**Background**

Dairy cows toss their feed until it lies out of reach of the feed fence. Someone then has to push it back many times a day, nights included. Farms with 100 to 400 cows want an autonomous feed pusher that does these rounds alone. They buy through farm-machinery dealers, whose fitters arrive with hand tools. We expect to build 200 a year. The maker is a sheet-metal and welding shop. It can't turn or gear-cut anything over 300 mm across, and may spend at most €10,000 on moulds and dies.

**Goals**

- Push 200 kg of feed along concrete, taken as 800 N near the floor, and move it to a fence on either side.
- Travel at 18 m/min where the alley is clear.
- Work eight hours on one charge, with a 12-minute round in each hour, and recharge unattended.
- Climb 20 degree ramps between barns.
- Stop before it touches a standing person or cow. As a back-up, feel contact from any side and stop before it pushes hard.
- Put the controls about 1.1 m above the floor.
- Cost less than €9,000 to build, for a farm price near €18,000.

**Constraints**

- At most 1,350 mm wide and 1,350 mm high, to pass barn gates and turn at the end of an alley.
- At most 400 kg, so that a farm loader can lift it.
- 24 V supply, to suit the dealers' portable chargers.
- Barn air with ammonia, slurry on the floor, dust and chopped straw, up to 35 °C.
- The frame must bear 200 kg set centrally on it on a level floor. The controls' support must bear a cow leaning on it with 500 N.
- Whatever sweeps the floor must be changed from outside, with the machine standing on its wheels.

---

**What the heap asks**

The main load is 800 N of feed near the floor. I size wheels, axles and castor at the 400 kg limit. The machine has to turn at the end of an alley, so I make it round: it then has no corners to catch the fence as it swings.

A fixed angled blade would be cheapest, but it serves one side only and packs the feed ahead of it. A free-turning drum also pushes a centred heap like a blade. I choose a driven drum round the whole machine, because reversing it changes the side. At a friction of 0.4 the feed drags on it with 320 N. At a radius of 0.59 m that is 189 N m.

The drum is two cone-rolled halves of 2 mm stainless 304, leaning 6.5 degrees. Its steel edge stays 78 mm above the floor. Below it hangs an 8 mm EPDM skirt in four segments, 5 mm clear of the floor. Its 24 screws go into clinch nuts, so it is changed from outside, and slots let it down 8 mm as it wears.

**A drum with an empty middle**

A central bearing would take the place of battery and electronics, and a metre-wide slewing ring doesn't fit the price. I hang the drum on a ring of rolled 40 x 4 angle, with a track 990 mm across. Four urethane-tyred rollers carry it. Rolled rings may be 2 mm out of round, so only two guide rollers touch the track. The other two stand 3 mm back, and four foot rollers 1.5 mm back. The foot rollers take the feed's push, at worst 800 N on one.

A friction wheel is the simple drive. The drum's 189 N m and about 32 more for rollers and brush are 446 N at the track, and at a wet friction of 0.3 that needs 1,490 N of pressure. The gear motor's shaft allows 1,200 N. So I use teeth: a 20-tooth pinion in a 240-tooth ring, module 4. The shop can't gear-cut that ring, but the laser can cut it from 8 mm sheet, round the frame's top plate.

Laser-cut teeth on a rolled ring won't run true. The pinion's motor therefore sits on a sprung arm, and a free 110 mm roller on the pinion's hub runs on the track and sets the depth of mesh. The spring gives 220 N, which is 460 N at the pinion. In a jam the controller holds the gear motor at about 25.6 N m. On the pinion's 40 mm radius that is 640 N, which push it away with 640 x tan 20° = 233 N, so the teeth stay in mesh. The shaft carries √(640² + 460²) = 788 N. At the rated 23 N m the drum gets 23 x 12 x 0.95 = 262 N m, or about 230 after rollers and brush.

**Torque and grip**

Two driven wheels and a castor steer without a steering gear. Pushing 800 N asks 50 N m of each 250 mm wheel, or 56 with rolling. The drum's sideways 320 N acts 0.71 m ahead of the axle, and over the 0.7 m track it adds 41 N m to one wheel. That makes 97 N m. A 20 degree slope asks 400 x 9.81 x 0.342 x 0.125 / 2 = 84 N m.

A gearless hub motor for that torque would be large and dear. I put an 85 mm frameless motor of 2.4 N m behind a 50:1 planetary gearbox: 108 N m rated, and 150 at the controller's limit. The turned aluminium hub also holds a 4 N m spring-applied brake, worth 200 N m at the wheel before losses.

With 200 kg on top and the castor swung forward, each wheel carries about 2,300 N. It stands 140 mm outside the clamp, so the axle sees 322 N m and about 150 MPa at its flats. Bumps can double that, so the axles are 42CrMo4.

97 N m is 776 N at one tyre, which needs a grip of about 0.6. Hence lugged tyres and six traction weights, 84 kg in all. These are painted S235, since stainless ballast would buy nothing. On slicker floors the computer eases the drum.

**Stopping for a cow**

The lidar's stop field reaches 200 mm ahead of the foot. From 18 m/min I estimate 65 mm to standstill. The robot runs that fast only forward with 1 m clear, and otherwise at 12 m/min.

The back-up is the cap's outer band and bead, floating on eight rubber mounts. Four safety switches feel it, and steel arcs end its travel at 25 mm. From 12 m/min, 3.5 mm to trip, 0.2 m/s x 60 ms = 12 mm of delay and about 7 mm of skid make 23 mm.

**Sheet, leads and charge**

A moulded plastic cap would be lighter, but a mould of that size would eat the tooling budget. Frame, deck, hatch and boxes are therefore welded from sawn tube and laser-cut, bent sheet of 304, which also stands ammonia without paint. Bends are square, mostly with an inside radius equal to the sheet's thickness. Turned parts are all under 300 mm across. Only the roller treads need moulds, which are small, and the skirt needs a cutting die. Motors, gearboxes, castor, battery, controllers and sensors are bought.

I estimate 480 W on a round and 50 W standing, so the mean is 0.2 x 480 + 0.8 x 50 = 136 W, or 1,088 Wh in eight hours. A 24 V, 50 Ah lithium pack holds 1,200 Wh, which would leave only 9%, and nothing once it has lost a tenth of its capacity. I take 60 Ah, or 1,440 Wh. In a case of 12.2 litres that is 118 Wh per litre, which such packs reach, so it needs no larger tray. Open charging contacts would foul, so a sealed wireless receiver stands at the rear, and a socket takes the portable charger.

The control box hangs under the hatch on rubber mounts, with a heat sink below. Thirteen M12 plugs sit in its front wall, within reach through the hatch, and one hybrid cable runs through each hollow axle. Nothing electrical turns with the drum, so there is no slip ring.

The display sits in a cabinet on a 42 x 2 mm mast. A 500 N push at its middle puts about 250 N m into the tube's foot, and a nominal stress of at most about 110 MPa into the tube.

**Building it round the frame**

The frame is welded first, then come hubs, castor, weights, rollers and the drum drive. The drum is lowered over the frame with the arm free, and the pinion swings into mesh. Acetal keepers then stop the drum lifting. The spring goes in through the empty battery bay, and is reset there later. Control box, battery, cap, mast and lid follow. A fitter reaches battery and signal plugs through the hatch.

**Against the brief**

- 800 N of feed to either side: torque met for a centred heap, 230 against 189 N m at the drum and 108 against 97 at the wheel. A heap 100 mm off centre can ask 97 + 800 x 0.1 / 0.7 x 0.125 = 111 N m of one wheel, above its rating but below its 150 N m limit. How long the motor bears that, and the grip on slurry, are to be tested.
- 18 m/min: met with new tyres, at 23 wheel turns a minute, on a clear alley and forward only. Tyres worn by their 8 mm of tread give 16.9, a miss unless the wheels can then turn 24.5 times a minute: to be settled with the motor's maker.
- Eight hours: to be tested. A new pack has 24% in reserve by calculation, 1 - 1,088 / 1,440; once it has lost a tenth of its capacity, 16% is left. Rounds without a break empty the pack in 3 hours.
- Unattended charging: to be tested at the dock.
- 20 degree ramps: met on an even slope for torque, and by estimate the castor stays down to 22 degrees. Going down, the drive wheels carry only half the weight, so holding the robot asks a grip of tan 20° / 0.51 = 0.7, too much on slurry. So the computer must let it creep down only backward, with nearly all its weight on these wheels: tan 20° / 0.97 = 0.38. Climbing asks as much, to be tested on slurry. The castor then carries only 3%, so a stop harder than 0.5 m/s² tips the robot backward, and at a grip of 0.5 the brakes exceed that. Gentler braking there must be worked out, then emergency stops tested. The rear leads, so these descents must wait for the lidar there. Missed at a sharp ramp foot: the drum's rear edge, 78 mm up and 463 mm behind the axle, grounds at 9.8 degrees. An anti-tip roller lands just before it. Steeper ramps need a rounded foot: can the farms provide it?
- Stopping untouched: missed behind and at the edges of the path, to be tested straight ahead. The hood's window shows the lidar 57 degrees to each side, which 200 mm ahead of the foot is 520 mm of the drum's 600. The stop field must reach 290 mm, to cover the wider bead too. A body lower than about 610 mm is found only by the depth camera. Behind, four infrared sensors look out, but they don't act on the safety relay. In their place a second lidar and a second depth camera must look behind. Still to be worked out are a place where the charging receiver doesn't block their view, and a larger relay: the lidar needs two inputs, and all eight are taken. Whether the depth cameras tell a low body from feed is to be tested with dummies, and the manual tells farmers to keep children out of the alley during rounds.
- Contact from any side: missed in part. Bead and skirt both reach 600 mm, so something upright that the lidar misses meets the drum before the robot has stopped. I kept the outline narrow, but band and bead must grow, on softer mounts, with the switches set to trip at 6 mm so that the bumper's own 12 kg don't trip them on a ramp. From 18 m/min the robot then needs 6 + 18 + 16 = 40 mm, so the bead must stand 50 mm outside the skirt and yield as far. At 23 mm today's mounts push with 8 x 3 x 23 = 552 N; how hard the softer ones may push is a question for the buyer. Mounts, lugs and switch levers for twice the travel, clear of the drum's top ring, are still to be worked out. A body lower than 428 mm passes under the bead and isn't felt at all; the depth cameras have to find it.
- Controls at 1.1 m: met for display and keys, at 1,080 mm. One stop button hangs lower, at about 940 mm; the other and the brake release are on the deck. Does the buyer want these three higher?
- 500 N on their support: the tube holds, at 110 MPa against a yield of about 200 for 304; its welds and the cabinet's joints are to be tested.
- Size: met, 1,200 mm across and 1,204 mm high; 1,300 mm across with the wider bead.
- 400 kg: adding up the pieces gives about 343 kg. Inside the limit, to be weighed.
- 200 kg on the frame: met by calculation at castor and axle, with 153 kg of the castor's 300 and 150 MPa in the axle, 300 over bumps, against a yield of about 650 for quenched and tempered 42CrMo4. The welded frame is to be load-tested.
- 24 V: met by the battery. Do the dealers' chargers have a lithium setting and an M23 plug?
- Ammonia, slurry and straw: to be tested; hubs and control box are sealed.
- 35 °C: 45 W should warm the control box by about 14 K, to 49 °C against a limit of 55. To be tested.
- Skirt changed from outside: met.
- €9,000 and €10,000 of tooling: not costed, which must be done before release; the second lidar and depth camera add to it. Laser-cut gear teeth, the sheet cap, mild-steel ballast and bought drives serve them.

The wider bead and the rear lidar and depth camera aren't in the model that follows. They must be worked out, built in and tested before you release it, the backward descent tested with them, and the ramp foot settled with the farms.

design.py (build123d, millimetres) builds the pieces and their assembly, and ends with product, the parts list, where each made piece names the folder of its shop programs. Its other words: bodies: what moves as one, the first standing still; joins: how the copies of a body hold; joints: a tree, each at 0 in the pose drawn; stops: copies that meet at the end of a range; couples: gears, screws, belts and cables; followers: pushed along until they touch; rolls: how it runs on the floor; springs: their two ends; cables: drawn only; order: each copy with the way it comes from, and how far; show: about six seconds of the product at work; along: threaded on before the wire is fixed; yearly: how many are made in a year; spec: the ratings, loads, sizes and flows of such a product; drives: what moves each axis; tools: tool points with their payload; unit: two parts of one bought reducer or screw. Part 1 of 5:

FILE: design.py
"""Autonomous rotary-drum feed pusher: two geared hub wheels and a castor under a welded stainless frame
a driven conical drum round it, and a polished cap with hatch, mast and sensors. It drives toward -y."""

import math
from functools import cache

from build123d import *


# ---------------------------------------------------------------- drum
DRUM_LEAN = 6.5  # degrees off upright
DRUM_T = 2
DRUM_TOP_R, DRUM_TOP_Z = 535, 503  # upper edge, behind the cap's band
DRUM_FOOT_Z = 78  # lower edge, behind the skirt
SKIRT_T, SKIRT_LOW_Z, SKIRT_TOP_Z = 8, 5, 110
STRIP_T, STRIP_H = 2, 25  # black clamp strip along the skirt's top
STRIP_COUNT, STRIP_GAP = 4, 0.2  # gap in degrees
SKIRT_BOLTS, SKIRT_BOLT_Z, CLINCH_HOLE_D = 24, 90, 8.7  # its nuts are pressed into the drum, so that it is changed from outside
SKIRT_SLOT_W, SKIRT_DROP = 8, 8  # slots let its four segments down as they wear
TRACK_R, RING_LEG, RING_T = 495, 40, 4  # top ring of rolled angle
FOOT_TRACK_R, FOOT_LEG, FOOT_RING_Z = 553, 25, 108  # foot ring of rolled angle, open downward so that it holds no muck

# ---------------------------------------------------------------- cap and what stands on it
CAP_R, DECK_Z, DECK_T = 580, 575, 2
BEAD_D, BEAD_WALL, BEAD_R, BEAD_Z = 25, 1.5, 587.5, 441
DECK_OPENING = (592, 448, 20)  # length, width, corner radius
DECK_SCREW_R, DECK_SCREWS = 440, 6
BRUSH_Z, BRUSH_H = 462, 8
# Band and bead are the bumper. Eight rubber mounts of 3 N/mm centre them, and four lever switches feel them: 2.5 mm (60 N) open one head-on, 3.5 mm between two
BAND_GAP, BUMPER_TRAVEL = 2, 25
DECK_RIM_T, DECK_RIM_H, DECK_RIM_ARC = 5, 12, 66  # four arcs under the deck end its travel
LUG_ANGLES, LUG_T, LUG_WEB_Y, LUG_END_Y = (45, 135, 225, 315), 4, 55, 108  # hat-shaped lugs in the band, outward of the frame's posts
LUG_INNER_X, LUG_WEB_X0, LUG_WEB_X1 = 519, 528, 574.7
BUFFER_AT, BUFFER_D, BUFFER_H, BUFFER_TAP_L = [(533.5, y) for y in (-95, 95)], 20, 40, 8  # on a lug's wings
REST_T, REST_ROOT_W, REST_TIP_W, REST_FORK_R, REST_TIP_R = 10, 76, 50, 459, 552  # 2 mm under each lug: they take a boot's 1000 N
REST_SCREWS = [(456, y) for y in (-18, 18)]
SWITCH_ANGLES, SWITCH_AT = (0, 90, 180, 270), (528, -30)  # the lever's shaft
SWITCH_L, SWITCH_W, SWITCH_T, SWITCH_TAIL = 70, 30, 16, 62
SWITCH_HOLES, SWITCH_SETTING = [(0, 34), (0, 54)], 6  # slots, in which the trip point is set with a gauge before the cap goes on
LEVER_TIP, LEVER_ROLLER_D, LEVER_SHAFT_D, LEVER_DROP, LEVER_T = (40, 30), 20, 8, 28, 4
EYE_X, EYE_Y = 353, 225
THIN = 1.5  # sheet of hatch, hood and boxes
SEAM = 0.2  # root gap of a welded sheet seam
EDGE_BREAK = 0.3  # ground on the cut edges that hands and muzzles meet, where the piece is too large to tumble
CORNER_BREAK = THIN + SEAM + EDGE_BREAK  # across the corner seams of cabinet and door
HATCH_L, HATCH_W, HATCH_R = 620, 460, 25
LID_LAP, LID_RIM_H, LID_TOP_Z = 5, 27, 665
FOAM_T, FOAM_FITTED, LID_SEAL_W = 6, 4, 8  # seals of lid and door
HATCH_H = LID_TOP_Z - THIN - FOAM_FITTED - DECK_Z
LID_OPEN = 80  # degrees
GRIP_L, GRIP_W = 80, 22  # finger lip on the lid's front rim, behind the hood
HINGE_X, HINGE_Y = 195, 236
HINGE_SIZE, HINGE_T, HINGE_BARREL, HINGE_PITCH = 60, 7, 16, 36
HINGE_POST_T, HINGE_POST_SET, HINGE_POST_FOOT = 5, 2, 45
LID_PAD_L, LID_PAD_W, LID_PAD_Y = 60, 56, 194  # carries a hinge's load into a rib
RIB_L, RIB_H, RIB_T = 440, 22, 3  # under the lid
HATCH_LOCK_X, HATCH_LOCK_Z = -62, 610
LOCK_D, LOCK_FLATS, LOCK_GRIP, CAM_L, CAM_W, CAM_T = 19, 16, 16.2, 35, 16, 3  # quarter-turn lock
CAM_RAMP, HOOK_R, HOOK_W, HOOK_OFFSET, HOOK_ANGLES = 2.4, 22, 9, 10, (40, 140)
HOOD_W, HOOD_L, HOOD_H, HOOD_R, HOOD_FOOT_W, HOOD_Y = 136, 110, 98, 12, 180, -450
HOOD_STUDS = [(x, y) for x in (-80, 80) for y in (-40, 40)]
GASKET_T, GASKET_FITTED, SPACER_D, WINDOW_T = 3, 2, 8, 3  # foam gaskets are drawn down onto spacers
HOOD_WINDOWS = [(116, 24, 31), (100, 26, 77)]  # width, height, middle above the feet: lidar, depth camera
SHELF_W, SHELF_T, SHELF_H, SHELF_STEP, SHELF_REACH, SHELF_FOOT = 104, 2, 68, 16, 62, 32  # from its top the depth camera sees 44 degrees down over the deck's edge
SHELF_STUDS = [(-35, 35), (35, 35)]
LIDAR_Y, LIDAR_SCREWS = -18, [(-20, 0), (20, 0)]
DEPTH_Y, DEPTH_SCREWS = -34, [(-38, -34), (38, -34)]
HOOD_CABLES = [(0, 37.5), (47, -5)]  # depth camera, lidar
SMALL_GROMMET, LARGE_GROMMET, GROMMET_LIP = (20, 6), (28, 22), 2  # panel hole and bore; the small ones are split, and go in after the lead's plug has passed
LIGHT_X, LIGHT_Y, LIGHT_D, LIGHT_BASE_H, LIGHT_TIER_H = -277, 350, 50, 74, 59
COIL_W, COIL_H, COIL_T, COIL_R, COIL_Y, COIL_Z = 240, 168, 40, 20, 520, 669
COIL_RIB_L, COIL_RIB_W, COIL_RIB_Z = 230, 10, 674
COIL_BRACKET_T, COIL_FOOT = 3, 65
COIL_SCREWS = [(x, z) for x in (-95, 95) for z in (-55, 55)]
COIL_STUDS = [(x, -42) for x in (-90, 0, 90)]
COIL_CABLE_X, COIL_CABLE_Z, COIL_GLAND_Y = -40, -20, 425
REAR_STOP, RELEASE_AT = (140, 390), (65, 400)  # stop button and brake release
# Infrared range sensors hang from the deck, behind the bumper's travel, and look out through holes in the band's rear half: no lead goes to the bumper
RANGER_R, RANGER_Z, RANGER_D, RANGER_L, RANGER_HOLE_D, RANGER_ANGLES = 543, 552, 18, 34, 22, (167, 105, 75, 13)
RANGER_SINK_D = RANGER_HOLE_D + 1  # breaks the holes' outer edges
RANGER_BRACKET_W, RANGER_BRACKET_H, RANGER_BRACKET_FOOT, RANGER_STUDS = 52, 37, 27, [(-18, y) for y in (-18, 18)]
CLIP_AT_R, CLIP_ARM, CLIP_R, CLIP_LEG_T, CLIP_DROP = 480, 11.5, 4.8, 1.8, 10  # P-clips hold the leads of sensors and switches clear of the drum's rings
SWITCH_CLIP_ANGLE = 7  # degrees on from its switch

# ---------------------------------------------------------------- mast
MAST_Y, MAST_D, MAST_WALL = 300, 42, 2
MAST_PLUG_Z, MAST_PLUG_D, MAST_HOLE_D = 670, 16, 10
MAST_FOOT, MAST_PITCH, MAST_CABLE_D = 120, 90, 25
HEAD_X0, HEAD_X1, HEAD_W = -115, 55, 90  # plate under the box
HEAD_SCREWS = [(x, y) for x in (-38, 38) for y in (-32, 32)]
GUSSET_L, GUSSET_H, GUSSET_T = 30, 50, 3
BOX_W, BOX_H, BOX_Z = 262, 232, 1084
BOX_BACK_Y = 370
DOOR_W, DOOR_H, DOOR_Y, DOOR_RIM = 270, 240, 230, 15
BOX_DEPTH = BOX_BACK_Y - DOOR_Y - THIN - FOAM_FITTED
DOOR_SEAL_W, DOOR_OPEN = 9, 110
DOUBLER_W, DOUBLER_T, DOUBLER_Y = 40, 4, 239  # behind the door's hinges
DOOR_HINGE_X, DOOR_HINGE_Y, DOOR_HINGE_Z, DOOR_HINGE_D, DOOR_HINGE_L = -141.5, 244, 62, 12, 56
DOOR_PIN_GROOVE = (5, DOOR_HINGE_L / 2 + 0.2, 0.74)  # DIN 6799
DOOR_LOCK_X, PANEL_W, PANEL_H, PANEL_Z = 86, 114, 60, -4
MAST_STOP = (98, 280)
CAMERA_X, CAMERA_Y, CAMERA_D, CAMERA_PITCH = -82, 290, 112, 40
ROUTER_STUDS, ANTENNA_AT = [(-48, 30), (48, 30)], (-90, 80)  # on the box's back

# ---------------------------------------------------------------- frame, all inside the drum
TUBE, TUBE_WALL, TUBE_R = 40, 3, 4
PLATE_T, TOP_T = 6, 8
POST_XY, RAIL_X, STUB_X, STUB_L = 300, 180, 80, 170
FLOOR_Z = 206  # underside of the floor plate
FLOOR_HALF_W, FLOOR_NOSE_W, FLOOR_END = 194, 94, 505
FLOOR_OPENING = (260, 210, 150)  # length, width, middle
TOP_R, TOP_OPENING_X, TOP_BAY_X, TOP_OPENING_Y, TOP_STEP_Y = 470, 235, 194, 225, -50
HOOD_NOTCH = (92, 120, 24, -448)  # width, length, middle: the hood's leads drop through it with their plugs
LIGHT_NOTCH_W = 36  # clears the stack light's nut
TOP_Z = DECK_Z - DECK_T - TOP_T
FLOOR_TOP_Z = FLOOR_Z + PLATE_T
RAIL_L, CROSS_L, POST_L = 2 * POST_XY - TUBE, 2 * POST_XY + TUBE, TOP_Z - FLOOR_Z
AXLE_Y, TYRE_D, TYRE_W, TRACK = 120, 250, 80, 700  # the centre of mass lies 135 ahead of the axle and 320 high, so that the castor stays down to 22 degrees
AXLE_Z = TYRE_D / 2
CLAMP_L, CLAMP_W, CLAMP_H, CLAMP_GAP, PAD_T, GUARD_T = 60, 100, 25.5, 1, 15, 2
CLAMP_SCREWS = [(x, y) for x in (-16, 16) for y in (-28, 28)]
DOWEL_D, CLAMP_DOWEL_L, CLAMP_DOWELS = 8, 24, [(0, -40), (0, 40)]  # ISO 2338; they set the wheel's toe
DOWEL_SLOT_L, DOWEL_SLOT_W, CLAMP_DOWEL_DEPTH = 12, 8.04, 10  # the second dowel of a pair stands in a slot, which takes up the scatter of their distance
HUB_X = RAIL_X + CLAMP_L / 2 + GUARD_T
CASTOR_Y, CASTOR_D, CASTOR_W, CASTOR_H, CASTOR_TRAIL = -430, 150, 40, 194, 40
CASTOR_PLATE, CASTOR_BOLTS = (110, 135), [(x, y) for x in (-40, 40) for y in (-52.5, 52.5)]
SHIM_T, SHIMS = 4, 3
TIP_Y, TIP_D, TIP_CLEAR, TIP_PIN_D = 455, 80, 52, 12  # anti-tip roller: it lands at 9 degrees, just before the drum's steel edge would
CHEEK_X = STUB_X - TUBE / 2
BALLAST_SIDE, BALLAST_T, BALLAST_Y, BALLASTS = 300, 20, -127, 6  # traction weights
BALLAST_HOLE_D, BALLAST_BOLTS = 14, [(x, y) for x in (-120, 120) for y in (-128, 128)]
BATTERY_L, BATTERY_W, BATTERY_H, BATTERY_Y = 330, 172, 215, -118
BATTERY_POSTS, POST_H = [(-135, -42), (-135, 42)], 8  # plus, minus
HANDLE_L, HANDLE_W, HANDLE_H, HANDLE_T, HANDLE_Y = 130, 20, 30, 3, 55  # the battery's two carrying handles
TRAY_T, TRAY_H, BATTERY_PLAY, CUSHION_T, CUSHION_FITTED = 2, 40, 2, 8, 5.5
STRAP_W, STRAP_T, STRAP_STUD_X = 30, 3, 181
BATTERY_Z = FLOOR_TOP_Z + TRAY_T + CUSHION_FITTED
BREAKER_AT, BREAKER_PITCH = (-232, -165), 64
CHARGE_FUSE_AT, CHARGE_SOCKET_AT, CHARGE_ELBOW_H, CHARGE_ELBOW_L = (-258, -100), (-218, -88), 42, 44

# ---------------------------------------------------------------- drum bearing and drive
# The drive's spring draws the top ring against the two guide rollers opposite. Every other radial roller stands off, so that rings as rolled, 2 mm out of round, can't wedge
STATION_SETBACKS = {22.5: 3, 112.5: 0, 202.5: 0, 292.5: 3}  # degrees: how far the station stands in from the track
KEEPER_ANGLES = tuple(STATION_SETBACKS)
ROLLER_D, ROLLER_CORE_D, ROLLER_W, FOOT_PLAY = 60, 48, 20, 1.5
STATION_W, STATION_T, STATION_BEND_R = 80, 6, 9
STATION_HEEL, STATION_WEB, STATION_FACE, STATION_SHELF_Z, STATION_LOW_Z = 370, 425, 488, 505, 455
STATION_SCREWS = [(392, y) for y in (-26, 0, 26)]
GUIDE_R, CARRY_Z = TRACK_R - ROLLER_D / 2, DRUM_TOP_Z - ROLLER_D / 2
FOOT_ANGLES, FOOT_ROLLER_R, FOOT_ROLLER_Z = (45, 135, 225, 315), FOOT_TRACK_R - ROLLER_D / 2 - FOOT_PLAY, FOOT_RING_Z + 4
OUTRIGGER_L, OUTRIGGER_W, OUTRIGGER_SLOT_W, OUTRIGGER_Z = 155, 50, 15, FLOOR_Z - TUBE - PAD_T
PIN_HEX, PIN_HEX_H, PIN_STEP, PIN_HOLE_D = 17, 6, 7, 10.2
KEEPER_SIDE, KEEPER_CORNER, KEEPER_T, KEEPER_R, KEEPER_SCREWS = 54, 6, 16, 471, [(-15, -14), (-15, 14)]  # 6 mm over the ring, clear of its run-out and of its tilt under load
# A pinion turns a gear ring that is welded into the top ring. A free roller on the pinion's hub runs on the track, and holds the mesh's depth however the ring runs out
GEAR_MODULE, PRESSURE_ANGLE, RING_TEETH, PINION_TEETH = 4, 20, 240, 20
GEAR_T, PINION_W, RING_BACKLASH, PINION_BACKLASH = 8, 16, 0.5, 0.1  # the pinion's width covers the drum's lift
GEAR_R, PINION_R = GEAR_MODULE * RING_TEETH / 2, GEAR_MODULE * PINION_TEETH / 2
MESH_ROLLER_D, MESH_CORE_D, MESH_ROLLER_Z = 2 * (TRACK_R - GEAR_R + PINION_R), 98, 17
PINION_L, MESH_BEARING_Z = 55, 20  # heights from the pinion's lower end; bearing 6007
DRIVE_ANGLE, PIVOT_REACH = -22.5, 105  # the pivot lies on the pitch circle's tangent, so that the mesh holds alike both ways round
ARM_Z, ARM_W, ARM_EYE_R, FINGER_X, FINGER_W = 484, 116, 21, -10, 30
PIVOT_LUG_T, PIVOT_L = 20, 74
END_WASHER_D, END_WASHER_T = 32, 4
GEARMOTOR_W, GEARMOTOR_PCD, GEARMOTOR_PILOT_D, GEARHEAD_L, GEARMOTOR_L = 110, 120, 42, 72, 165  # 110 mm square gearmotor flange
GEARMOTOR_SHAFT_D, GEARMOTOR_SHAFT_END, GEARMOTOR_COLLAR_D, GEARMOTOR_COLLAR_H = 22, 60, 26, 10
DRIVE_KEY_W, DRIVE_KEY_L, DRIVE_KEYWAY_DEPTH = 6, 40, 2.8  # DIN 6885 key
BOSS_D, BOSS_SPIGOT_D, BOSS_H, BUSH_FLANGE, JOURNAL_D = 36, 32, 42, 1.5, 20
SPRING_Y, SPRING_Z, TAB_W, TAB_T, TAB_TOP_Z, TENSION_L = -62, ARM_Z + PLATE_T / 2, 34, 10, 558, 80
SPRING_OD, SPRING_WIRE, SPRING_COILS, SPRING_FITTED, SPRING_FREE, SEAT_T = 40, 4, 8, 75, 112, 6  # 220 N, which is 460 N at the pinion
TAB_X = POST_XY - TUBE / 2 - TAB_T

# ---------------------------------------------------------------- control box
CONTROL_L, CONTROL_W, CONTROL_H, CONTROL_Y = 440, 214, 130, 111
MOUNT_H, MOUNTS = 20, [(x, y) for x in (-258, 258) for y in (-85, 85)]
CONTROL_Z = TOP_Z + TOP_T + MOUNT_H - CONTROL_H
RIM_T, RIM_L, RIM_W, RIM_BAND = 4, 448, 222, 18
COVER_SCREWS = [(x, y) for x in (-190, -65, 65, 190) for y in (-100, 100)]
SOCKETS_X, SOCKET_Z = [-192 + 32 * k for k in range(13)], 96  # in the front wall, where a hand reaches them through the hatch
ELBOW_H, ELBOW_L = 24, 31  # right-angle M12 plugs to IEC 61076-2-101
POWER_AT, MOTOR_AT = (-192, -72), [(-192, y) for y in (-24, 20, 64)]  # in the floor: supply; left hub, right hub, drum
POWER_PLUG_L, MOTOR_PLUG_L = 90, 75
# The mounting plate lies flat on the box's floor and a heat sink flat under it, both on thermal paste; the box is black, so that it radiates
CHASSIS_X0, CHASSIS_X1, CHASSIS_Y0, CHASSIS_Y1, CHASSIS_T = -168, 204, -90, 90, 6
CHASSIS_SCREWS = [(-125, -8), (-55, -8), (95, -8), (190, -20), (190, -80), (8.5, 76)]  # each between two fins
HEAT_SINK_AT, HEAT_SINK_L, HEAT_SINK_H, HEAT_SINK_BASE, FINS, FIN_T, FIN_PITCH = (30, -2), 340, 40, 8, 15, 2, 12  # a stock profile
DIN_H, DIN_SCREW_INSET, MODULE_H, MODULE_GAP = 7.5, 12, 55, 0.5  # 35 mm top-hat rails to EN 60715
DIN_RAILS = {"switchgear": ((-81, 46), 170, {"fuse": 18, "contactor": 36, "second contactor": 36, "precharge": 17.5, "relay": 22.5, "terminals": 22, "control fuse": 6.2, "release fuse": 6.2}),
             "converters": ((-13, -46), 58, {"12 V": 35, "5 V": 17.5})}  # middle, length, its modules' widths
UNITS = {"wheel drive": (77, 44, 125, 92, 34), "drum drive": (172, 44, 62, 92, 30), "computer": (95, -52, 150, 76, 48)}  # x, y, length, width, height
UNIT_EAR, UNIT_FOOT_T = 12, 3
BOARD_AT, BOARD_L, BOARD_W, BOARD_CORNER, BOARD_T, BOARD_LIFT = (-95, -50), 100, 70, 3, 1.6, 10
BOARD_HOLES = [(x, y) for x in (-45, 45) for y in (-30, 30)]
BOARD_PLUGS = {"J1": (-31, 28), "J2": (27, 28), "J3": (-31, -28), "J4": (-18, -28), "J5": (-5, -28), "J6": (8, -28), "J7": (26, -28), "J8": (10, 28)}

# ---------------------------------------------------------------- turned outlines: (diameter, height, chamfer), outside and bore
# Hub drive: heights run outward from the axle's shoulder. Of each bearing the turning ring is pressed and the standing one slides.
AXLE_FLATS, AXLE_GRIP = 25, CLAMP_L + GUARD_T
AXLE_OUT = [(30, -AXLE_GRIP, 1), (30, 0), (33.4, 0), (34.98, 3), (34.98, 26), (42, 26), (42, 28), (76, 28, 0.5), (76, 38, 0.5), (29.96, 38), (29.96, 43, 0.5)]
CLAMP_SLOT_W, CLAMP_SLOT_H = AXLE_OUT[0][0] + 0.1, (AXLE_FLATS - CLAMP_GAP) / 2
GLAND_D, GLAND_PITCH, GLAND_TAP_L = 16, 1.5, 11  # the axle's cable gland
AXLE_IN = [(GLAND_D, -AXLE_GRIP), (GLAND_D, GLAND_TAP_L - AXLE_GRIP), (GLAND_D - GLAND_PITCH, GLAND_TAP_L - AXLE_GRIP), (GLAND_D - GLAND_PITCH, 43, 1)]
BRAKE_HOUSING_OUT = [(130, 38, 1), (130, 118, 0.5)]
BRAKE_HOUSING_IN = [(30, 38, 0.5), (30, 46, 0.5), (110, 46), (110, 118, 0.5)]
BEARING_PLATE_OUT = [(109.95, 115, 0.5), (109.95, 118), (130, 118, 0.5), (130, 125, 0.5), (109.95, 125), (109.95, 128, 0.5)]
BEARING_PLATE_IN = [(26, 115, 0.5), (26, 118.8), (32.02, 118.8), (32.02, 128, 0.5)]
MOTOR_HOUSING_OUT = [(130, 125, 0.5), (130, 145, 0.5), (107, 145), (107, 162, 0.3), (99.96, 162), (99.96, 186, 1)]
MOTOR_HOUSING_IN = [(110, 125, 0.5), (110, 139), (85.05, 139, 0.5), (85.05, 162), (81, 162), (81, 170), (32.02, 170, 0.5), (32.02, 179), (26, 179), (26, 183), (50, 183), (50, 186, 0.5)]
ROTOR_SHAFT_OUT = [(7.98, 62, 0.5), (7.98, 74), (13.98, 74, 0.5), (13.98, 117), (15.01, 117, 0.3), (15.01, 128), (19.5, 128), (19.5, 137), (50.97, 137, 0.5), (50.97, 164),
                   (55, 164), (55, 167, 0.5), (19.5, 167), (19.5, 170), (15.01, 170), (15.01, 180, 0.3), (13.98, 180), (13.98, 206, 0.5)]
HUB_SHELL_OUT = [(169, 26, 0.5), (169, 92), (176, 92, 0.5), (176, 98, 0.5), (170.1, 98), (170.1, 194), (169, 196), (169, 241, 0.5)]  # the tyre's seat is knurled
TYRE_GROOVE = (165, 178.1, 4.15)  # DIN 471
HUB_SHELL_IN = [(140, 26, 1), (140, 161), (124.99, 161, 0.5), (124.99, 175.2), (118, 175.2), (118, 181), (140, 181), (140, 241, 1)]
HUB_COVER_OUT = [(80, 2, 1), (80, 16), (169, 16, 1), (169, 26, 0.5), (139.9, 26), (139.9, 35, 0.5)]
HUB_COVER_IN = [(52, 2, 0.5), (52, 9.5), (46, 9.5), (46, 11), (55, 11), (55, 11.8), (61.98, 11.8), (61.98, 26, 0.5), (120, 26), (120, 35, 0.5)]
HUB_CAP_OUT = [(139.9, 232, 0.5), (139.9, 241), (169, 241, 0.5), (169, 251, 1)]
HUB_CAP_IN = [(120, 232, 0.5), (120, 241), (0, 241), (0, 251)]
O_RING_D, O_RING_CORD, O_GROOVE_W, O_RING_Z = 136, 2.5, 3.4, {"cover": 30.5, "cap": 236.5}
AXLE_PCD, HOUSING_PCD, BRAKE_PCD, GEARBOX_PCD, OUTPUT_PCD, SHELL_PCD = 60, 120, 72, 84, 50, 155
LEAD_R, LEAD_HOLE_D = 49, 8  # one hole for the three phases, one for the Hall lead
OUTPUT_DOWEL_L, OUTPUT_DOWEL_SET, CAP_DOWEL_DEPTH = 16, 11, 5.5  # ISO 2338: length, depth in the gearbox, depth of its hole in the cap
KEY_W, KEY_L, KEY_SEAT_R, KEYWAY_DEPTH, KEY_Z = 5, 16, 4, 2.3, (100, 196)  # DIN 6885 keys of brake and sun
STATOR_Z, STATOR_L, BRAKE_FACE_Z, BRAKE_L, GEARBOX_Z, GEARBOX_L, OUTPUT_Z = 139, 23, 115, 42.3, 186, 51, 241
ROTOR_BEARING_Z, WHEEL_BEARING_Z, AXLE_BEARING_Z, SEAL_Z = (119, 170), 162.2, 11.8, 2.5  # 6002, 61820, 6007
TYRE_Z = TRACK / 2 - HUB_X - TYRE_W / 2
HUB_FACE_Z = HUB_CAP_OUT[-1][1]
HUB_RATIO, HUB_CABLE_D = 50, 10
TYRE_LUGS, TREAD_DEPTH, TREAD_GROOVE_W, TREAD_SLANT = 20, 8, 10, 25
# Drum rollers and drive.
ROLLER_OUT = [(ROLLER_CORE_D, 0, 0.5), (ROLLER_CORE_D, ROLLER_W, 0.5)]
ROLLER_IN = [(27.98, 0, 0.5), (27.98, 16), (24, 16), (24, ROLLER_W, 0.5)]
ROLLER_JOURNAL = [(16, PIN_HEX_H), (16, PIN_STEP), (11.99, PIN_STEP), (11.99, 26.5, 0.5)]
ROLLER_PIN_OUT = [(10, -20, 1), (10, 0), (20, 0), (20, PIN_HEX_H), *ROLLER_JOURNAL]
ROLLER_POST_OUT = [(32, FOOT_ROLLER_Z - OUTRIGGER_Z, 0.5), (32, PIN_HEX_H, 0.5), *ROLLER_JOURNAL]
ROLLER_PIN_GROOVE = (11.5, 23.1, 1.1)  # DIN 471: diameter, from, width
PINION_OUT = [(35.01, 0, 1), (35.01, MESH_BEARING_Z + 14), (42, MESH_BEARING_Z + 14), (42, PINION_L - PINION_W),
              (2 * (PINION_R + GEAR_MODULE), PINION_L - PINION_W, 0.5), (2 * (PINION_R + GEAR_MODULE), PINION_L, 1)]
PINION_IN = [(GEARMOTOR_SHAFT_D, 0, 0.5), (GEARMOTOR_SHAFT_D, PINION_L, 0.5)]
PINION_GROOVE = (33, MESH_BEARING_Z - 1.7, 1.6)  # DIN 471
MESH_CORE_OUT = [(MESH_CORE_D, 0, 0.5), (MESH_CORE_D, ROLLER_W, 0.5)]
MESH_CORE_IN = [(61.97, 0, 0.5), (61.97, 17), (56, 17), (56, ROLLER_W, 0.5)]
BOSS_OUT = [(BOSS_SPIGOT_D - 0.2, 0, 0.5), (BOSS_SPIGOT_D - 0.2, PLATE_T), (BOSS_D, PLATE_T), (BOSS_D, BOSS_H, 0.5)]
BOSS_IN = [(23, 0, 0.5), (23, BOSS_H, 0.5)]
PIVOT_OUT = [(JOURNAL_D - 0.05, -5.5, 0.5), (JOURNAL_D - 0.05, BOSS_H + BUSH_FLANGE), (BOSS_D, BOSS_H + BUSH_FLANGE, 0.5), (BOSS_D, PIVOT_L, 0.5)]  # down from the arm's top
PIVOT_GROOVE = (19, -3, 1.3)  # DIN 471
SEAT_OUT = [(42, 0, 0.5), (42, SEAT_T, 0.5), (31, SEAT_T), (31, 18, 1)]
SEAT_SOCKET = (10.5, 8)  # takes the tension screw's tip
TIP_ROLLER_OUT = [(TIP_D, -CHEEK_X + PLATE_T + 1, 3), (TIP_D, CHEEK_X - PLATE_T - 1, 3)]
TIP_ROLLER_IN = [(TIP_PIN_D + 0.3, -CHEEK_X + PLATE_T + 1, 0.5), (TIP_PIN_D + 0.3, CHEEK_X - PLATE_T - 1, 0.5)]
TIP_PIN_OUT = [(TIP_PIN_D, -CHEEK_X - 5, 1), (TIP_PIN_D, CHEEK_X + 5, 1)]
TIP_PIN_GROOVES = [(11.5, -CHEEK_X - 1.4, 1.1), (11.5, CHEEK_X + 0.3, 1.1)]  # DIN 471
SLEEVE_OUT = [(MAST_CABLE_D - 0.3, -52, 0.5), (MAST_CABLE_D - 0.3, 0), (30, 0), (30, DECK_T - 0.1), (MAST_CABLE_D - 0.3, DECK_T - 0.1), (MAST_CABLE_D - 0.3, 10, 0.5)]
SLEEVE_IN = [(21, -52, 0.3), (21, 10, 0.3)]

PITCH = {3: 0.5, 4: 0.7, 5: 0.8, 6: 1, 8: 1.25, 10: 1.5, 12: 1.75}
CLEARANCE = {3: 3.4, 4: 4.5, 5: 5.5, 6: 6.6, 8: 9, 10: 11, 12: 13.5}
TAP_DRILL = {3: 2.5, 4: 3.3, 5: 4.2, 6: 5, 8: 6.8, 10: 8.5, 12: 10.2}
ACROSS_FLATS = {3: 5.5, 4: 7, 5: 8, 6: 10, 8: 13, 10: 16, 12: 18}
SINK_D = 13.5  # takes an ISO 10642 M6 head
SEAL_WASHER_T = 1
# Blind threads: size, thread depth, drill depth.
HOUSING_TAP, GEARBOX_TAP, SHELL_TAP, POST_TAP = (5, 15, 18), (5, 10, 12.5), (6, 13, 16), (12, 21, 27)
UP = (Align.CENTER, Align.CENTER, Align.MIN)
DOWN = (Align.CENTER, Align.CENTER, Align.MAX)


# ================================================================ sketches and features that pieces share
def polar(r, degrees):
    return r * math.cos(math.radians(degrees)), r * math.sin(math.radians(degrees))


def bolt_circle(pcd, count, start=0):
    return [polar(pcd / 2, start + 360 * k / count) for k in range(count)]


def shifted(points, x=0, y=0):
    return [(x + u, y + v) for u, v in points]


def turned_by(points, degrees):
    c, s = polar(1, degrees)
    return [(u * c - v * s, u * s + v * c) for u, v in points]


def half_section(outside, inside=None):
    """Corners (radius, height) of a turned outline, with its chamfers."""
    rows = outside + (inside or [(0, outside[0][1]), (0, outside[-1][1])])[::-1]
    points, out = [Vector(row[0] / 2, row[1]) for row in rows], []
    for k, (row, here) in enumerate(zip(rows, points)):
        beside = (points[k - 1], points[(k + 1) % len(points)])
        out += [here + (p - here).normalized() * row[2] for p in beside] if len(row) > 2 else [here]
    return [(p.X, p.Y) for p in out]


def section(outside, inside=None):
    with BuildSketch(Plane.XZ) as sketch:
        Polygon(*half_section(outside, inside), align=None)
    return sketch.sketch


def groove_section(root_d, low, width):
    return section([(root_d + 20, low), (root_d + 20, low + width)], [(root_d, low), (root_d, low + width)])


def bent(middle, t, radius, plane=Plane.XZ):
    """Section of sheet t thick along a line of square corners, bent to one inside radius, or to one for each."""
    points = [Vector(*p) for p in middle]
    radii = radius if isinstance(radius, list) else [radius] * (len(points) - 2)
    lefts = [Vector(0, 0, 1).cross(b - a).normalized() * (t / 2) for a, b in zip(points, points[1:])]
    offsets = [lefts[0], *(a + b for a, b in zip(lefts, lefts[1:])), lefts[-1]]
    with BuildSketch(plane) as sketch:
        Polygon(*[p - o for p, o in zip(points, offsets)], *[p + o for p, o in zip(points, offsets)][::-1], align=None)
        for k, r in enumerate(radii, 1):
            inward = offsets[k] * math.copysign(1, lefts[k - 1].cross(lefts[k]).Z)
            fillet(sketch.vertices().sort_by_distance(points[k] + inward)[0], r)
            fillet(sketch.vertices().sort_by_distance(points[k] - inward)[0], r + t)
    return sketch.sketch


def tray(length, width, depth):
    """Four walls folded up from a bottom on z = 0; they meet at the corners in welded seams."""
    with BuildPart() as part:
        for plane, span, run in ((Plane.XZ, length, width), (Plane.YZ, width, length)):
            wall = (span - THIN) / 2
            extrude(bent([(-wall, depth), (-wall, THIN / 2), (wall, THIN / 2), (wall, depth)], THIN, THIN, plane), run / 2 - 2 * THIN, both=True)
            with BuildSketch(plane):
                with Locations((-wall, depth / 2 + THIN), (wall, depth / 2 + THIN)):
                    Rectangle(THIN, depth - 2 * THIN)
            extrude(amount=run / 2 - THIN - SEAM, both=True)
    return part.part


def dressed_tray(blank, length, width):
    """Both edges of the rim are broken, and each corner is ground across its seam."""
    with BuildPart() as part:
        add(blank)
        chamfer(part.edges().group_by(Axis.Z)[-1].filter_by(lambda edge: edge.length > 2 * THIN), EDGE_BREAK)
        with BuildSketch(), GridLocations(length, width, 2, 2):
            RegularPolygon(CORNER_BREAK, 4)
        extrude(amount=blank.bounding_box().max.Z, mode=Mode.SUBTRACT)
    return part.part


def longest_wires(face, count):
    return face.wires().sort_by(SortBy.LENGTH, reverse=True)[:count]


def dressed_plate(blank, openings=0):
    """Both edges of the outline are broken, and those of its largest openings."""
    with BuildPart() as part:
        add(blank)
        chamfer([edge for face in part.faces().filter_by(Plane.XY) for wire in longest_wires(face, 1 + openings) for edge in wire.edges()], EDGE_BREAK)
    return part.part


def frame_sketch(length, width, band, radius):
    with BuildSketch() as sketch:
        RectangleRounded(length, width, radius)
        RectangleRounded(length - 2 * band, width - 2 * band, max(radius - band, 3), mode=Mode.SUBTRACT)
    return sketch.sketch


def lock_cutout():
    with BuildSketch() as sketch:
        Circle(LOCK_D / 2 + 0.15)
        Rectangle(2 * LOCK_D, LOCK_FLATS + 0.3, mode=Mode.INTERSECT)
    return sketch.sketch


def blind_threads(points, z, way, tap):
    """The room of tapped holes that start at height z and run up (1) or down (-1)."""
    size, thread, drilled = tap
    with BuildPart() as holes:
        with Locations(*[(x, y, z) for x, y in points]):
            Cylinder(size / 2, thread, align=UP if way > 0 else DOWN)
            Cylinder(TAP_DRILL[size] / 2, drilled, align=UP if way > 0 else DOWN)
    return holes.part


def square_tube(length):
    with BuildPart() as tube:
        with BuildSketch():
            RectangleRounded(TUBE, TUBE, TUBE_R)
            RectangleRounded(TUBE - 2 * TUBE_WALL, TUBE - 2 * TUBE_WALL, TUBE_R - TUBE_WALL, mode=Mode.SUBTRACT)
        extrude(amount=length / 2, both=True)
    return tube.part


# ================================================================ frame
VENT_D, VENT_Z = 5, 25  # lets the welding gas out and the water drain
MAST_SCREWS = [(x, y) for x in (-MAST_PITCH / 2, MAST_PITCH / 2) for y in (-MAST_PITCH / 2, MAST_PITCH / 2)]
DECK_SCREW_AT = bolt_circle(2 * DECK_SCREW_R, DECK_SCREWS)
EYES = [(x, y) for x in (-EYE_X, EYE_X) for y in (-EYE_Y, EYE_Y)]
STRAP_STUDS = [(-STRAP_STUD_X, BATTERY_Y), (STRAP_STUD_X, BATTERY_Y)]
BREAKER_SCREWS = shifted([(0, -BREAKER_PITCH / 2), (0, BREAKER_PITCH / 2)], *BREAKER_AT)
KEEPER_HOLES = [p for a in KEEPER_ANGLES for p in turned_by(shifted(KEEPER_SCREWS, KEEPER_R), a)]
REST_HOLES = [p for a in LUG_ANGLES for p in turned_by(REST_SCREWS, a)]
STATION_AT = [p for a, back in STATION_SETBACKS.items() for p in turned_by(shifted(STATION_SCREWS, -back), a)]
DRIVE_AT, PIVOT_AT = turned_by([(GEAR_R - PINION_R, 0), (GEAR_R, -PIVOT_REACH)], DRIVE_ANGLE)
TOP_M6 = STATION_AT + shifted(MOUNTS, 0, CONTROL_Y) + BREAKER_SCREWS
TOP_M8 = DECK_SCREW_AT + shifted(MAST_SCREWS, 0, MAST_Y)


def make_cross_tube():
    return square_tube(CROSS_L)


def make_rail():
    with BuildPart() as rail:
        add(square_tube(RAIL_L))
        with Locations(Plane.YZ):
            Hole(MAST_CABLE_D / 2)  # cable way and vent
    return rail.part


def make_post():
    with BuildPart() as post:
        add(square_tube(POST_L))
        with Locations(Plane.YZ), Locations((0, VENT_Z - POST_L / 2)):
            Hole(VENT_D / 2)
    return post.part


def make_stub():
    return square_tube(STUB_L)


def floor_plate_blank():
    shoulder = POST_XY + TUBE / 2 - PLATE_T
    side = [(FLOOR_NOSE_W, -FLOOR_END), (FLOOR_NOSE_W, -shoulder - 80), (FLOOR_HALF_W, -shoulder), (FLOOR_HALF_W, shoulder), (FLOOR_NOSE_W, shoulder + 80), (FLOOR_NOSE_W, FLOOR_END)]
    with BuildPart() as plate:
        with BuildSketch() as outline:
            Polygon(*side, *[(-x, y) for x, y in side[::-1]], align=None)
            fillet(outline.vertices(), 12)
            with Locations((0, FLOOR_OPENING[2])):
                RectangleRounded(*FLOOR_OPENING[:2], 30, mode=Mode.SUBTRACT)  # stray feed falls through
        extrude(amount=PLATE_T)
        for points, d in ((shifted(CASTOR_BOLTS, 0, CASTOR_Y), CLEARANCE[10]), (shifted(BALLAST_BOLTS, 0, BALLAST_Y), CLEARANCE[12]), (STRAP_STUDS, 6)):
            with Locations(*points):
                Hole(d / 2)
    return plate.part


def make_floor_plate():
    return dressed_plate(floor_plate_blank(), openings=1)


def make_top_plate():
    side = [(TOP_BAY_X, -TOP_OPENING_Y), (TOP_BAY_X, TOP_STEP_Y), (TOP_OPENING_X, TOP_STEP_Y), (TOP_OPENING_X, TOP_OPENING_Y)]
    with BuildPart() as plate:
        with BuildSketch() as outline:
            Circle(TOP_R)
            Polygon(*side, *[(-x, y) for x, y in side[::-1]], align=None, mode=Mode.SUBTRACT)
            fillet(outline.face().inner_wires()[0].vertices(), 10)
            with Locations((-372, 0)):
                SlotOverall(220, 76, rotation=90, mode=Mode.SUBTRACT)  # lightening
            with Locations((-110, -385)):
                SlotOverall(130, 80, mode=Mode.SUBTRACT)
            with Locations(HOOD_NOTCH[2:]):
                RectangleRounded(*HOOD_NOTCH[:2], 15, mode=Mode.SUBTRACT)
            with Locations(Location((LIGHT_X, LIGHT_Y), math.degrees(math.atan2(LIGHT_Y, LIGHT_X)))), Locations((LIGHT_NOTCH_W / 2, 0)):
                SlotCenterToCenter(LIGHT_NOTCH_W, LIGHT_NOTCH_W, mode=Mode.SUBTRACT)
        extrude(amount=TOP_T)
        for points, d in ((TOP_M6, 6), (TOP_M8, 8), (EYES, CLEARANCE[12]), ([(0, MAST_Y)], MAST_CABLE_D), ([CHARGE_FUSE_AT], 22.3), ([CHARGE_SOCKET_AT], 25.2),
                          ([REAR_STOP, RELEASE_AT, BREAKER_AT], 50), ([(COIL_CABLE_X, COIL_GLAND_Y)], 64)):
            with Locations(*points):
                Hole(d / 2)
        with Locations(*[(x, y, TOP_T) for x, y in KEEPER_HOLES + REST_HOLES]):
            CounterSinkHole(CLEARANCE[6] / 2, SINK_D / 2, counter_sink_angle=90)
    return plate.part


def make_axle_pad():
    with BuildPart() as pad:
        with BuildSketch():
            RectangleRounded(CLAMP_L, CLAMP_W, 4)
        extrude(amount=PAD_T)
        with Locations(*CLAMP_SCREWS):
            Hole(10 / 2)
        with Locations(*CLAMP_DOWELS):
            Hole(DOWEL_D / 2)
    return pad.part


def make_axle_clamp():
    """One half of the split block; its slot grips the axle's flats."""
    with BuildPart() as clamp:
        Box(CLAMP_L, CLAMP_W, CLAMP_H, align=UP)
        Box(CLAMP_L, CLAMP_SLOT_W, CLAMP_SLOT_H, align=UP, mode=Mode.SUBTRACT)
        with Locations(*CLAMP_SCREWS):
            Hole(CLEARANCE[10] / 2)
        with Locations(CLAMP_DOWELS[0]):
            Hole(DOWEL_D / 2)
        with BuildSketch(Plane.XY.offset(CLAMP_H)), Locations(CLAMP_DOWELS[1]):
            SlotOverall(DOWEL_SLOT_L, DOWEL_SLOT_W, rotation=90)
        extrude(amount=-CLAMP_DOWEL_DEPTH, mode=Mode.SUBTRACT)
    return clamp.part


def make_straw_guard():
    with BuildPart() as guard:
        with BuildSketch():
            Circle(AXLE_OUT[0][0] / 2 + 0.15)
            Rectangle(CLAMP_W, AXLE_FLATS + 0.3, mode=Mode.INTERSECT)
        hole = extrude(amount=GUARD_T)
        Cylinder(CLAMP_W / 2, GUARD_T, align=UP)
        add(hole, mode=Mode.SUBTRACT)
    return guard.part


def make_castor_shim():
    with BuildPart() as shim:
        with BuildSketch():
            RectangleRounded(*CASTOR_PLATE, 10)
            Circle(25, mode=Mode.SUBTRACT)
        extrude(amount=SHIM_T)
        with Locations(*CASTOR_BOLTS):
            Hole(CLEARANCE[10] / 2)
    return shim.part


def make_tip_cheek():
    """Hangs from a rear stub; its origin is the roller's axis."""
    top = FLOOR_Z - 12 - TIP_CLEAR - TIP_D / 2
    with BuildPart() as cheek:
        with BuildSketch():
            Circle(20)
            Polygon((-20, 0), (20, 0), (28, top - 30), (28, top), (-70, top), (-70, top - 30), align=None)
        extrude(amount=PLATE_T)
        Hole(TIP_PIN_D / 2 + 0.15)
    return cheek.part


def make_tip_roller():
    with BuildPart() as roller:
        revolve(section(TIP_ROLLER_OUT, TIP_ROLLER_IN), Axis.Z)
    return roller.part


def make_tip_pin():
    with BuildPart() as pin:
        revolve(section(TIP_PIN_OUT), Axis.Z)
        for groove in TIP_PIN_GROOVES:
            revolve(groove_section(*groove), Axis.Z, mode=Mode.SUBTRACT)
    return pin.part


def make_traction_weight():
    with BuildPart() as weight:
        with BuildSketch():
            RectangleRounded(BALLAST_SIDE, BALLAST_SIDE, 15)
        extrude(amount=BALLAST_T)
        with Locations(*BALLAST_BOLTS):
            Hole(BALLAST_HOLE_D / 2)
    return weight.part


def make_battery_tray():
    wall = BATTERY_W / 2 + BATTERY_PLAY + TRAY_T / 2
    with BuildPart() as part:
        extrude(bent([(-wall, TRAY_H), (-wall, TRAY_T / 2), (wall, TRAY_T / 2), (wall, TRAY_H)], TRAY_T, TRAY_T, Plane.YZ), BATTERY_L / 2 - 3, both=True)
    return part.part


def make_battery_cushion():
    with BuildPart() as cushion:
        extrude(frame_sketch(BATTERY_L - 10, BATTERY_W - 10, 25, 8), CUSHION_T)
    return cushion.part


STRAP_LEG, STRAP_TOP, STRAP_TOE = BATTERY_L / 2 + BATTERY_PLAY + STRAP_T / 2, BATTERY_Z + BATTERY_H - FLOOR_TOP_Z + STRAP_T / 2, STRAP_STUD_X + 10


def make_battery_strap():
    """Runs lengthwise between the terminals, so that both its nuts lie under the hatch."""
    side = [(STRAP_TOE, STRAP_T / 2), (STRAP_LEG, STRAP_T / 2), (STRAP_LEG, STRAP_TOP)]
    with BuildPart() as strap:
        extrude(bent(side + [(-x, z) for x, z in side[::-1]], STRAP_T, STRAP_T), STRAP_W / 2, both=True)
        with Locations((-STRAP_STUD_X, 0), (STRAP_STUD_X, 0)):
            Hole(CLEARANCE[6] / 2)
    return strap.part


# ================================================================ hub drive
AXLE_SCREWS, HOUSING_SCREWS, BRAKE_SCREWS = bolt_circle(AXLE_PCD, 6), bolt_circle(HOUSING_PCD, 6), bolt_circle(BRAKE_PCD, 3, 90)
GEARBOX_SCREWS, OUTPUT_SCREWS, SHELL_SCREWS = bolt_circle(GEARBOX_PCD, 6), bolt_circle(OUTPUT_PCD, 6), bolt_circle(SHELL_PCD, 6)
OUTPUT_DOWELS, LEAD_HOLES = bolt_circle(OUTPUT_PCD, 2, -90), [(0, -LEAD_R), (0, LEAD_R)]


def make_axle():
    with BuildPart() as axle:
        revolve(section(AXLE_OUT, AXLE_IN), Axis.Z)
        with Locations((0, AXLE_FLATS / 2 + 5, 0), (0, -AXLE_FLATS / 2 - 5, 0)):
            Box(40, 10, AXLE_GRIP, align=DOWN, mode=Mode.SUBTRACT)
        with Locations(*AXLE_SCREWS):
            Hole(6 / 2)
    return axle.part


def make_brake_housing():
    with BuildPart() as housing:
        revolve(section(BRAKE_HOUSING_OUT, BRAKE_HOUSING_IN), Axis.Z)
        with Locations(*AXLE_SCREWS):
            Hole(CLEARANCE[6] / 2, 500)
        add(blind_threads(HOUSING_SCREWS, BRAKE_HOUSING_OUT[-1][1], -1, HOUSING_TAP), mode=Mode.SUBTRACT)
    return housing.part


def make_bearing_plate():
    with BuildPart() as plate:
        revolve(section(BEARING_PLATE_OUT, BEARING_PLATE_IN), Axis.Z)
        for points, d in ((HOUSING_SCREWS, CLEARANCE[5]), (BRAKE_SCREWS, 4), (LEAD_HOLES, LEAD_HOLE_D)):
            with Locations(*points):
                Hole(d / 2, 500)
    return plate.part


def make_motor_housing():
    with BuildPart() as housing:
        revolve(section(MOTOR_HOUSING_OUT, MOTOR_HOUSING_IN), Axis.Z)
        with Locations(*HOUSING_SCREWS):
            Hole(CLEARANCE[5] / 2, 500)
        add(blind_threads(GEARBOX_SCREWS, GEARBOX_Z, -1, GEARBOX_TAP), mode=Mode.SUBTRACT)
    return housing.part


def make_rotor_shaft():
    with BuildPart() as shaft:
        revolve(section(ROTOR_SHAFT_OUT), Axis.Z)
        with BuildSketch(Plane.XZ.offset(-KEY_SEAT_R)):
            with Locations(*[(0, z) for z in KEY_Z]):
                SlotOverall(KEY_L, KEY_W, rotation=90)
        extrude(amount=-KEY_W, mode=Mode.SUBTRACT)
    return shaft.part

def make_hub_shell():
    with BuildPart() as shell:
        revolve(section(HUB_SHELL_OUT, HUB_SHELL_IN), Axis.Z)
        revolve(groove_section(*TYRE_GROOVE), Axis.Z, mode=Mode.SUBTRACT)
        add(blind_threads(SHELL_SCREWS, HUB_SHELL_OUT[0][1], 1, SHELL_TAP), mode=Mode.SUBTRACT)
        add(blind_threads(SHELL_SCREWS, HUB_SHELL_OUT[-1][1], -1, SHELL_TAP), mode=Mode.SUBTRACT)
    return shell.part


def o_ring_groove(which):
    return O_RING_D, O_RING_Z[which] - O_GROOVE_W / 2, O_GROOVE_W


def make_hub_cover():
    with BuildPart() as cover:
        revolve(section(HUB_COVER_OUT, HUB_COVER_IN), Axis.Z)
        revolve(groove_section(*o_ring_groove("cover")), Axis.Z, mode=Mode.SUBTRACT)
        with Locations(*SHELL_SCREWS):
            Hole(CLEARANCE[6] / 2, 500)
    return cover.part


def make_hub_cap():
    """Two dowels take the gearbox's torque and line up its screws; their hole and slot are blind, so that the hub stays sealed."""
    with BuildPart() as cap:
        revolve(section(HUB_CAP_OUT, HUB_CAP_IN), Axis.Z)
        revolve(groove_section(*o_ring_groove("cap")), Axis.Z, mode=Mode.SUBTRACT)
        with Locations(*SHELL_SCREWS, *OUTPUT_SCREWS):
            Hole(CLEARANCE[6] / 2, 500)
        with BuildSketch(Plane.XY.offset(OUTPUT_Z)):
            with Locations(OUTPUT_DOWELS[0]):
                Circle(DOWEL_D / 2)
            with Locations(OUTPUT_DOWELS[1]):
                SlotOverall(DOWEL_SLOT_L, DOWEL_SLOT_W, rotation=90)
        extrude(amount=CAP_DOWEL_DEPTH, mode=Mode.SUBTRACT)
    return cap.part


def ring(outer, bore, low, high, edge=None):
    """A plain ring of a bought unit; with bore 0, a disc."""
    broken = (edge,) if edge else ()
    with BuildPart() as part:
        revolve(section([(outer, low, *broken), (outer, high, *broken)], [(bore, low), (bore, high)]), Axis.Z)
    return part.part


def key_slot(bore, low, high, width=KEY_W, depth=KEYWAY_DEPTH):
    with BuildPart() as slot:
        with Locations((0, 0, low)):
            Box(width, bore / 2 + depth, high - low, align=(Align.CENTER, Align.MIN, Align.MIN))  # DIN 6885
    return slot.part


def make_motor_stator():
    """Frameless motor 85 x 23, 18 slots, 20 poles."""
    with BuildPart() as stator:
        add(ring(85, 63, 0, STATOR_L))
        with PolarLocations(63 / 2, 18):
            Box(2.4, 1.2, STATOR_L, align=UP, mode=Mode.SUBTRACT)
    return stator.part


def make_motor_windings():
    with BuildPart() as windings:
        for low in (-5.5, STATOR_L):
            add(ring(80.6, 65.6, low, low + 5.5, 1.5))
        with Locations((0, 0, -5.5), (0, 0, STATOR_L + 5.5)), PolarLocations(36.5, 18):
            Box(10, 1, 8, mode=Mode.SUBTRACT)
    return windings.part


def make_hall_board():
    with BuildPart() as board:
        add(ring(77, 64, -6.7, -5.5))
        Box(90, 90, 30, align=(Align.CENTER, Align.MAX, Align.CENTER), mode=Mode.SUBTRACT)
    return board.part


def make_motor_rotor():
    with BuildPart() as rotor:
        add(ring(61.8, 51, -2, STATOR_L + 2))
        with PolarLocations(61.8 / 2, 20):
            Box(6, 0.5, 3 * STATOR_L, mode=Mode.SUBTRACT)
    return rotor.part


def make_brake_body():
    """Spring-applied brake: flange on z = 0, three sleeves, coil body."""
    with BuildPart() as body:
        add(ring(87, 25, 0, 6))
        add(ring(87, 25, 17.2, BRAKE_L, 0.8))
        with Locations(*BRAKE_SCREWS):
            Cylinder(4, 18, align=UP)
            Hole(4.3 / 2, 100)
    return body.part


def make_brake_armature():
    with BuildPart() as armature:
        add(ring(86, 25, 12, 17))
        with Locations(*BRAKE_SCREWS):
            Hole(4.2, 100)
    return armature.part


def make_brake_disc():
    with BuildPart() as disc:
        add(ring(62, 14, 6, 12))
        add(ring(24, 14, 6, 24))
        add(key_slot(14, 6, 24), mode=Mode.SUBTRACT)
    return disc.part


def make_encoder_body():
    with BuildPart() as body:
        add(ring(82, 16.4, 0, 1.5))
        add(ring(44, 16.4, 1.5, 11.5, 1))
        with Locations(*BRAKE_SCREWS):
            Hole(4.3 / 2, 100)
    return body.part


def make_encoder_hub():
    return ring(16, 8, 0.5, 10.5)


def make_gearbox_housing():
    """Two planetary stages inside one fixed ring gear."""
    with BuildPart() as housing:
        revolve(section([(49.95, -2.5, 0.5), (49.95, 0), (96, 0, 0.5), (96, GEARBOX_L, 0.5)],
                        [(24.2, -2.5), (24.2, 4), (72, 4), (72, GEARBOX_L - 8), (66.2, GEARBOX_L - 8), (66.2, GEARBOX_L)]), Axis.Z)
        with Locations(*[(x, y, GEARBOX_L) for x, y in GEARBOX_SCREWS]):
            CounterBoreHole(CLEARANCE[5] / 2, 9.5 / 2, 4, 2 * GEARBOX_L)
    return housing.part


def make_gearbox_sun():
    with BuildPart() as sun:
        revolve(section([(24, -2), (24, 22)], [(14, -2, 0.5), (14, 20.2), (0, 20.2), (0, 22)]), Axis.Z)
        add(key_slot(14, -2, 20.2), mode=Mode.SUBTRACT)
    return sun.part


def make_gearbox_carrier():
    face = OUTPUT_Z - GEARBOX_Z
    with BuildPart() as carrier:
        revolve(section([(71, 22.5), (71, GEARBOX_L - 8.1), (66, GEARBOX_L - 8.1), (66, face, 0.5)]), Axis.Z)
        with Locations((0, 0, 4.2)), PolarLocations(24, 3, 30):
            Cylinder(11.7, 18.3, align=UP)
        with Locations(*[(x, y, face) for x, y in OUTPUT_SCREWS]):
            Cylinder(3, 13, align=DOWN, mode=Mode.SUBTRACT)
        with Locations(*[(x, y, face) for x, y in OUTPUT_DOWELS]):
            Cylinder(DOWEL_D / 2, OUTPUT_DOWEL_SET, align=DOWN, mode=Mode.SUBTRACT)
    return carrier.part


def make_tyre_band():
    return ring(178, 170, 0, TYRE_W)


def make_tyre():
    """Two staggered rows of slanted lugs, which cut through slurry to the concrete."""
    with BuildPart() as tyre:
        revolve(section([(TYRE_D, 0, 6), (TYRE_D, TYRE_W, 6)], [(178, 0), (178, TYRE_W)]), Axis.Z)
        revolve(groove_section(TYRE_D - 2 * TREAD_DEPTH - 2, (TYRE_W - TREAD_GROOVE_W) / 2, TREAD_GROOVE_W), Axis.Z, mode=Mode.SUBTRACT)
        for side in (-1, 1):
            with PolarLocations(TYRE_D / 2, TYRE_LUGS, side * 90 / TYRE_LUGS), Locations(Location((0, 0, TYRE_W / 2), (90 + side * (90 - TREAD_SLANT), 0, 0))):
                Box(2 * TREAD_DEPTH, TREAD_GROOVE_W, TYRE_W, align=UP, mode=Mode.SUBTRACT)
    return tyre.part


def make_shaft_seal():
    """Rotary shaft seal 35 x 52 x 7, with its lip on the axle."""
    with BuildPart() as seal:
        with BuildSketch(Plane.XZ):
            Polygon((19, 0), (25.4, 0), (26, 0.7), (26, 7), (23.8, 7), (23.8, 2), (19.6, 2), (20, 6.6), (19.1, 6.6), (17.48, 5), (18.9, 2), align=None)
        revolve(axis=Axis.Z)
    return seal.part
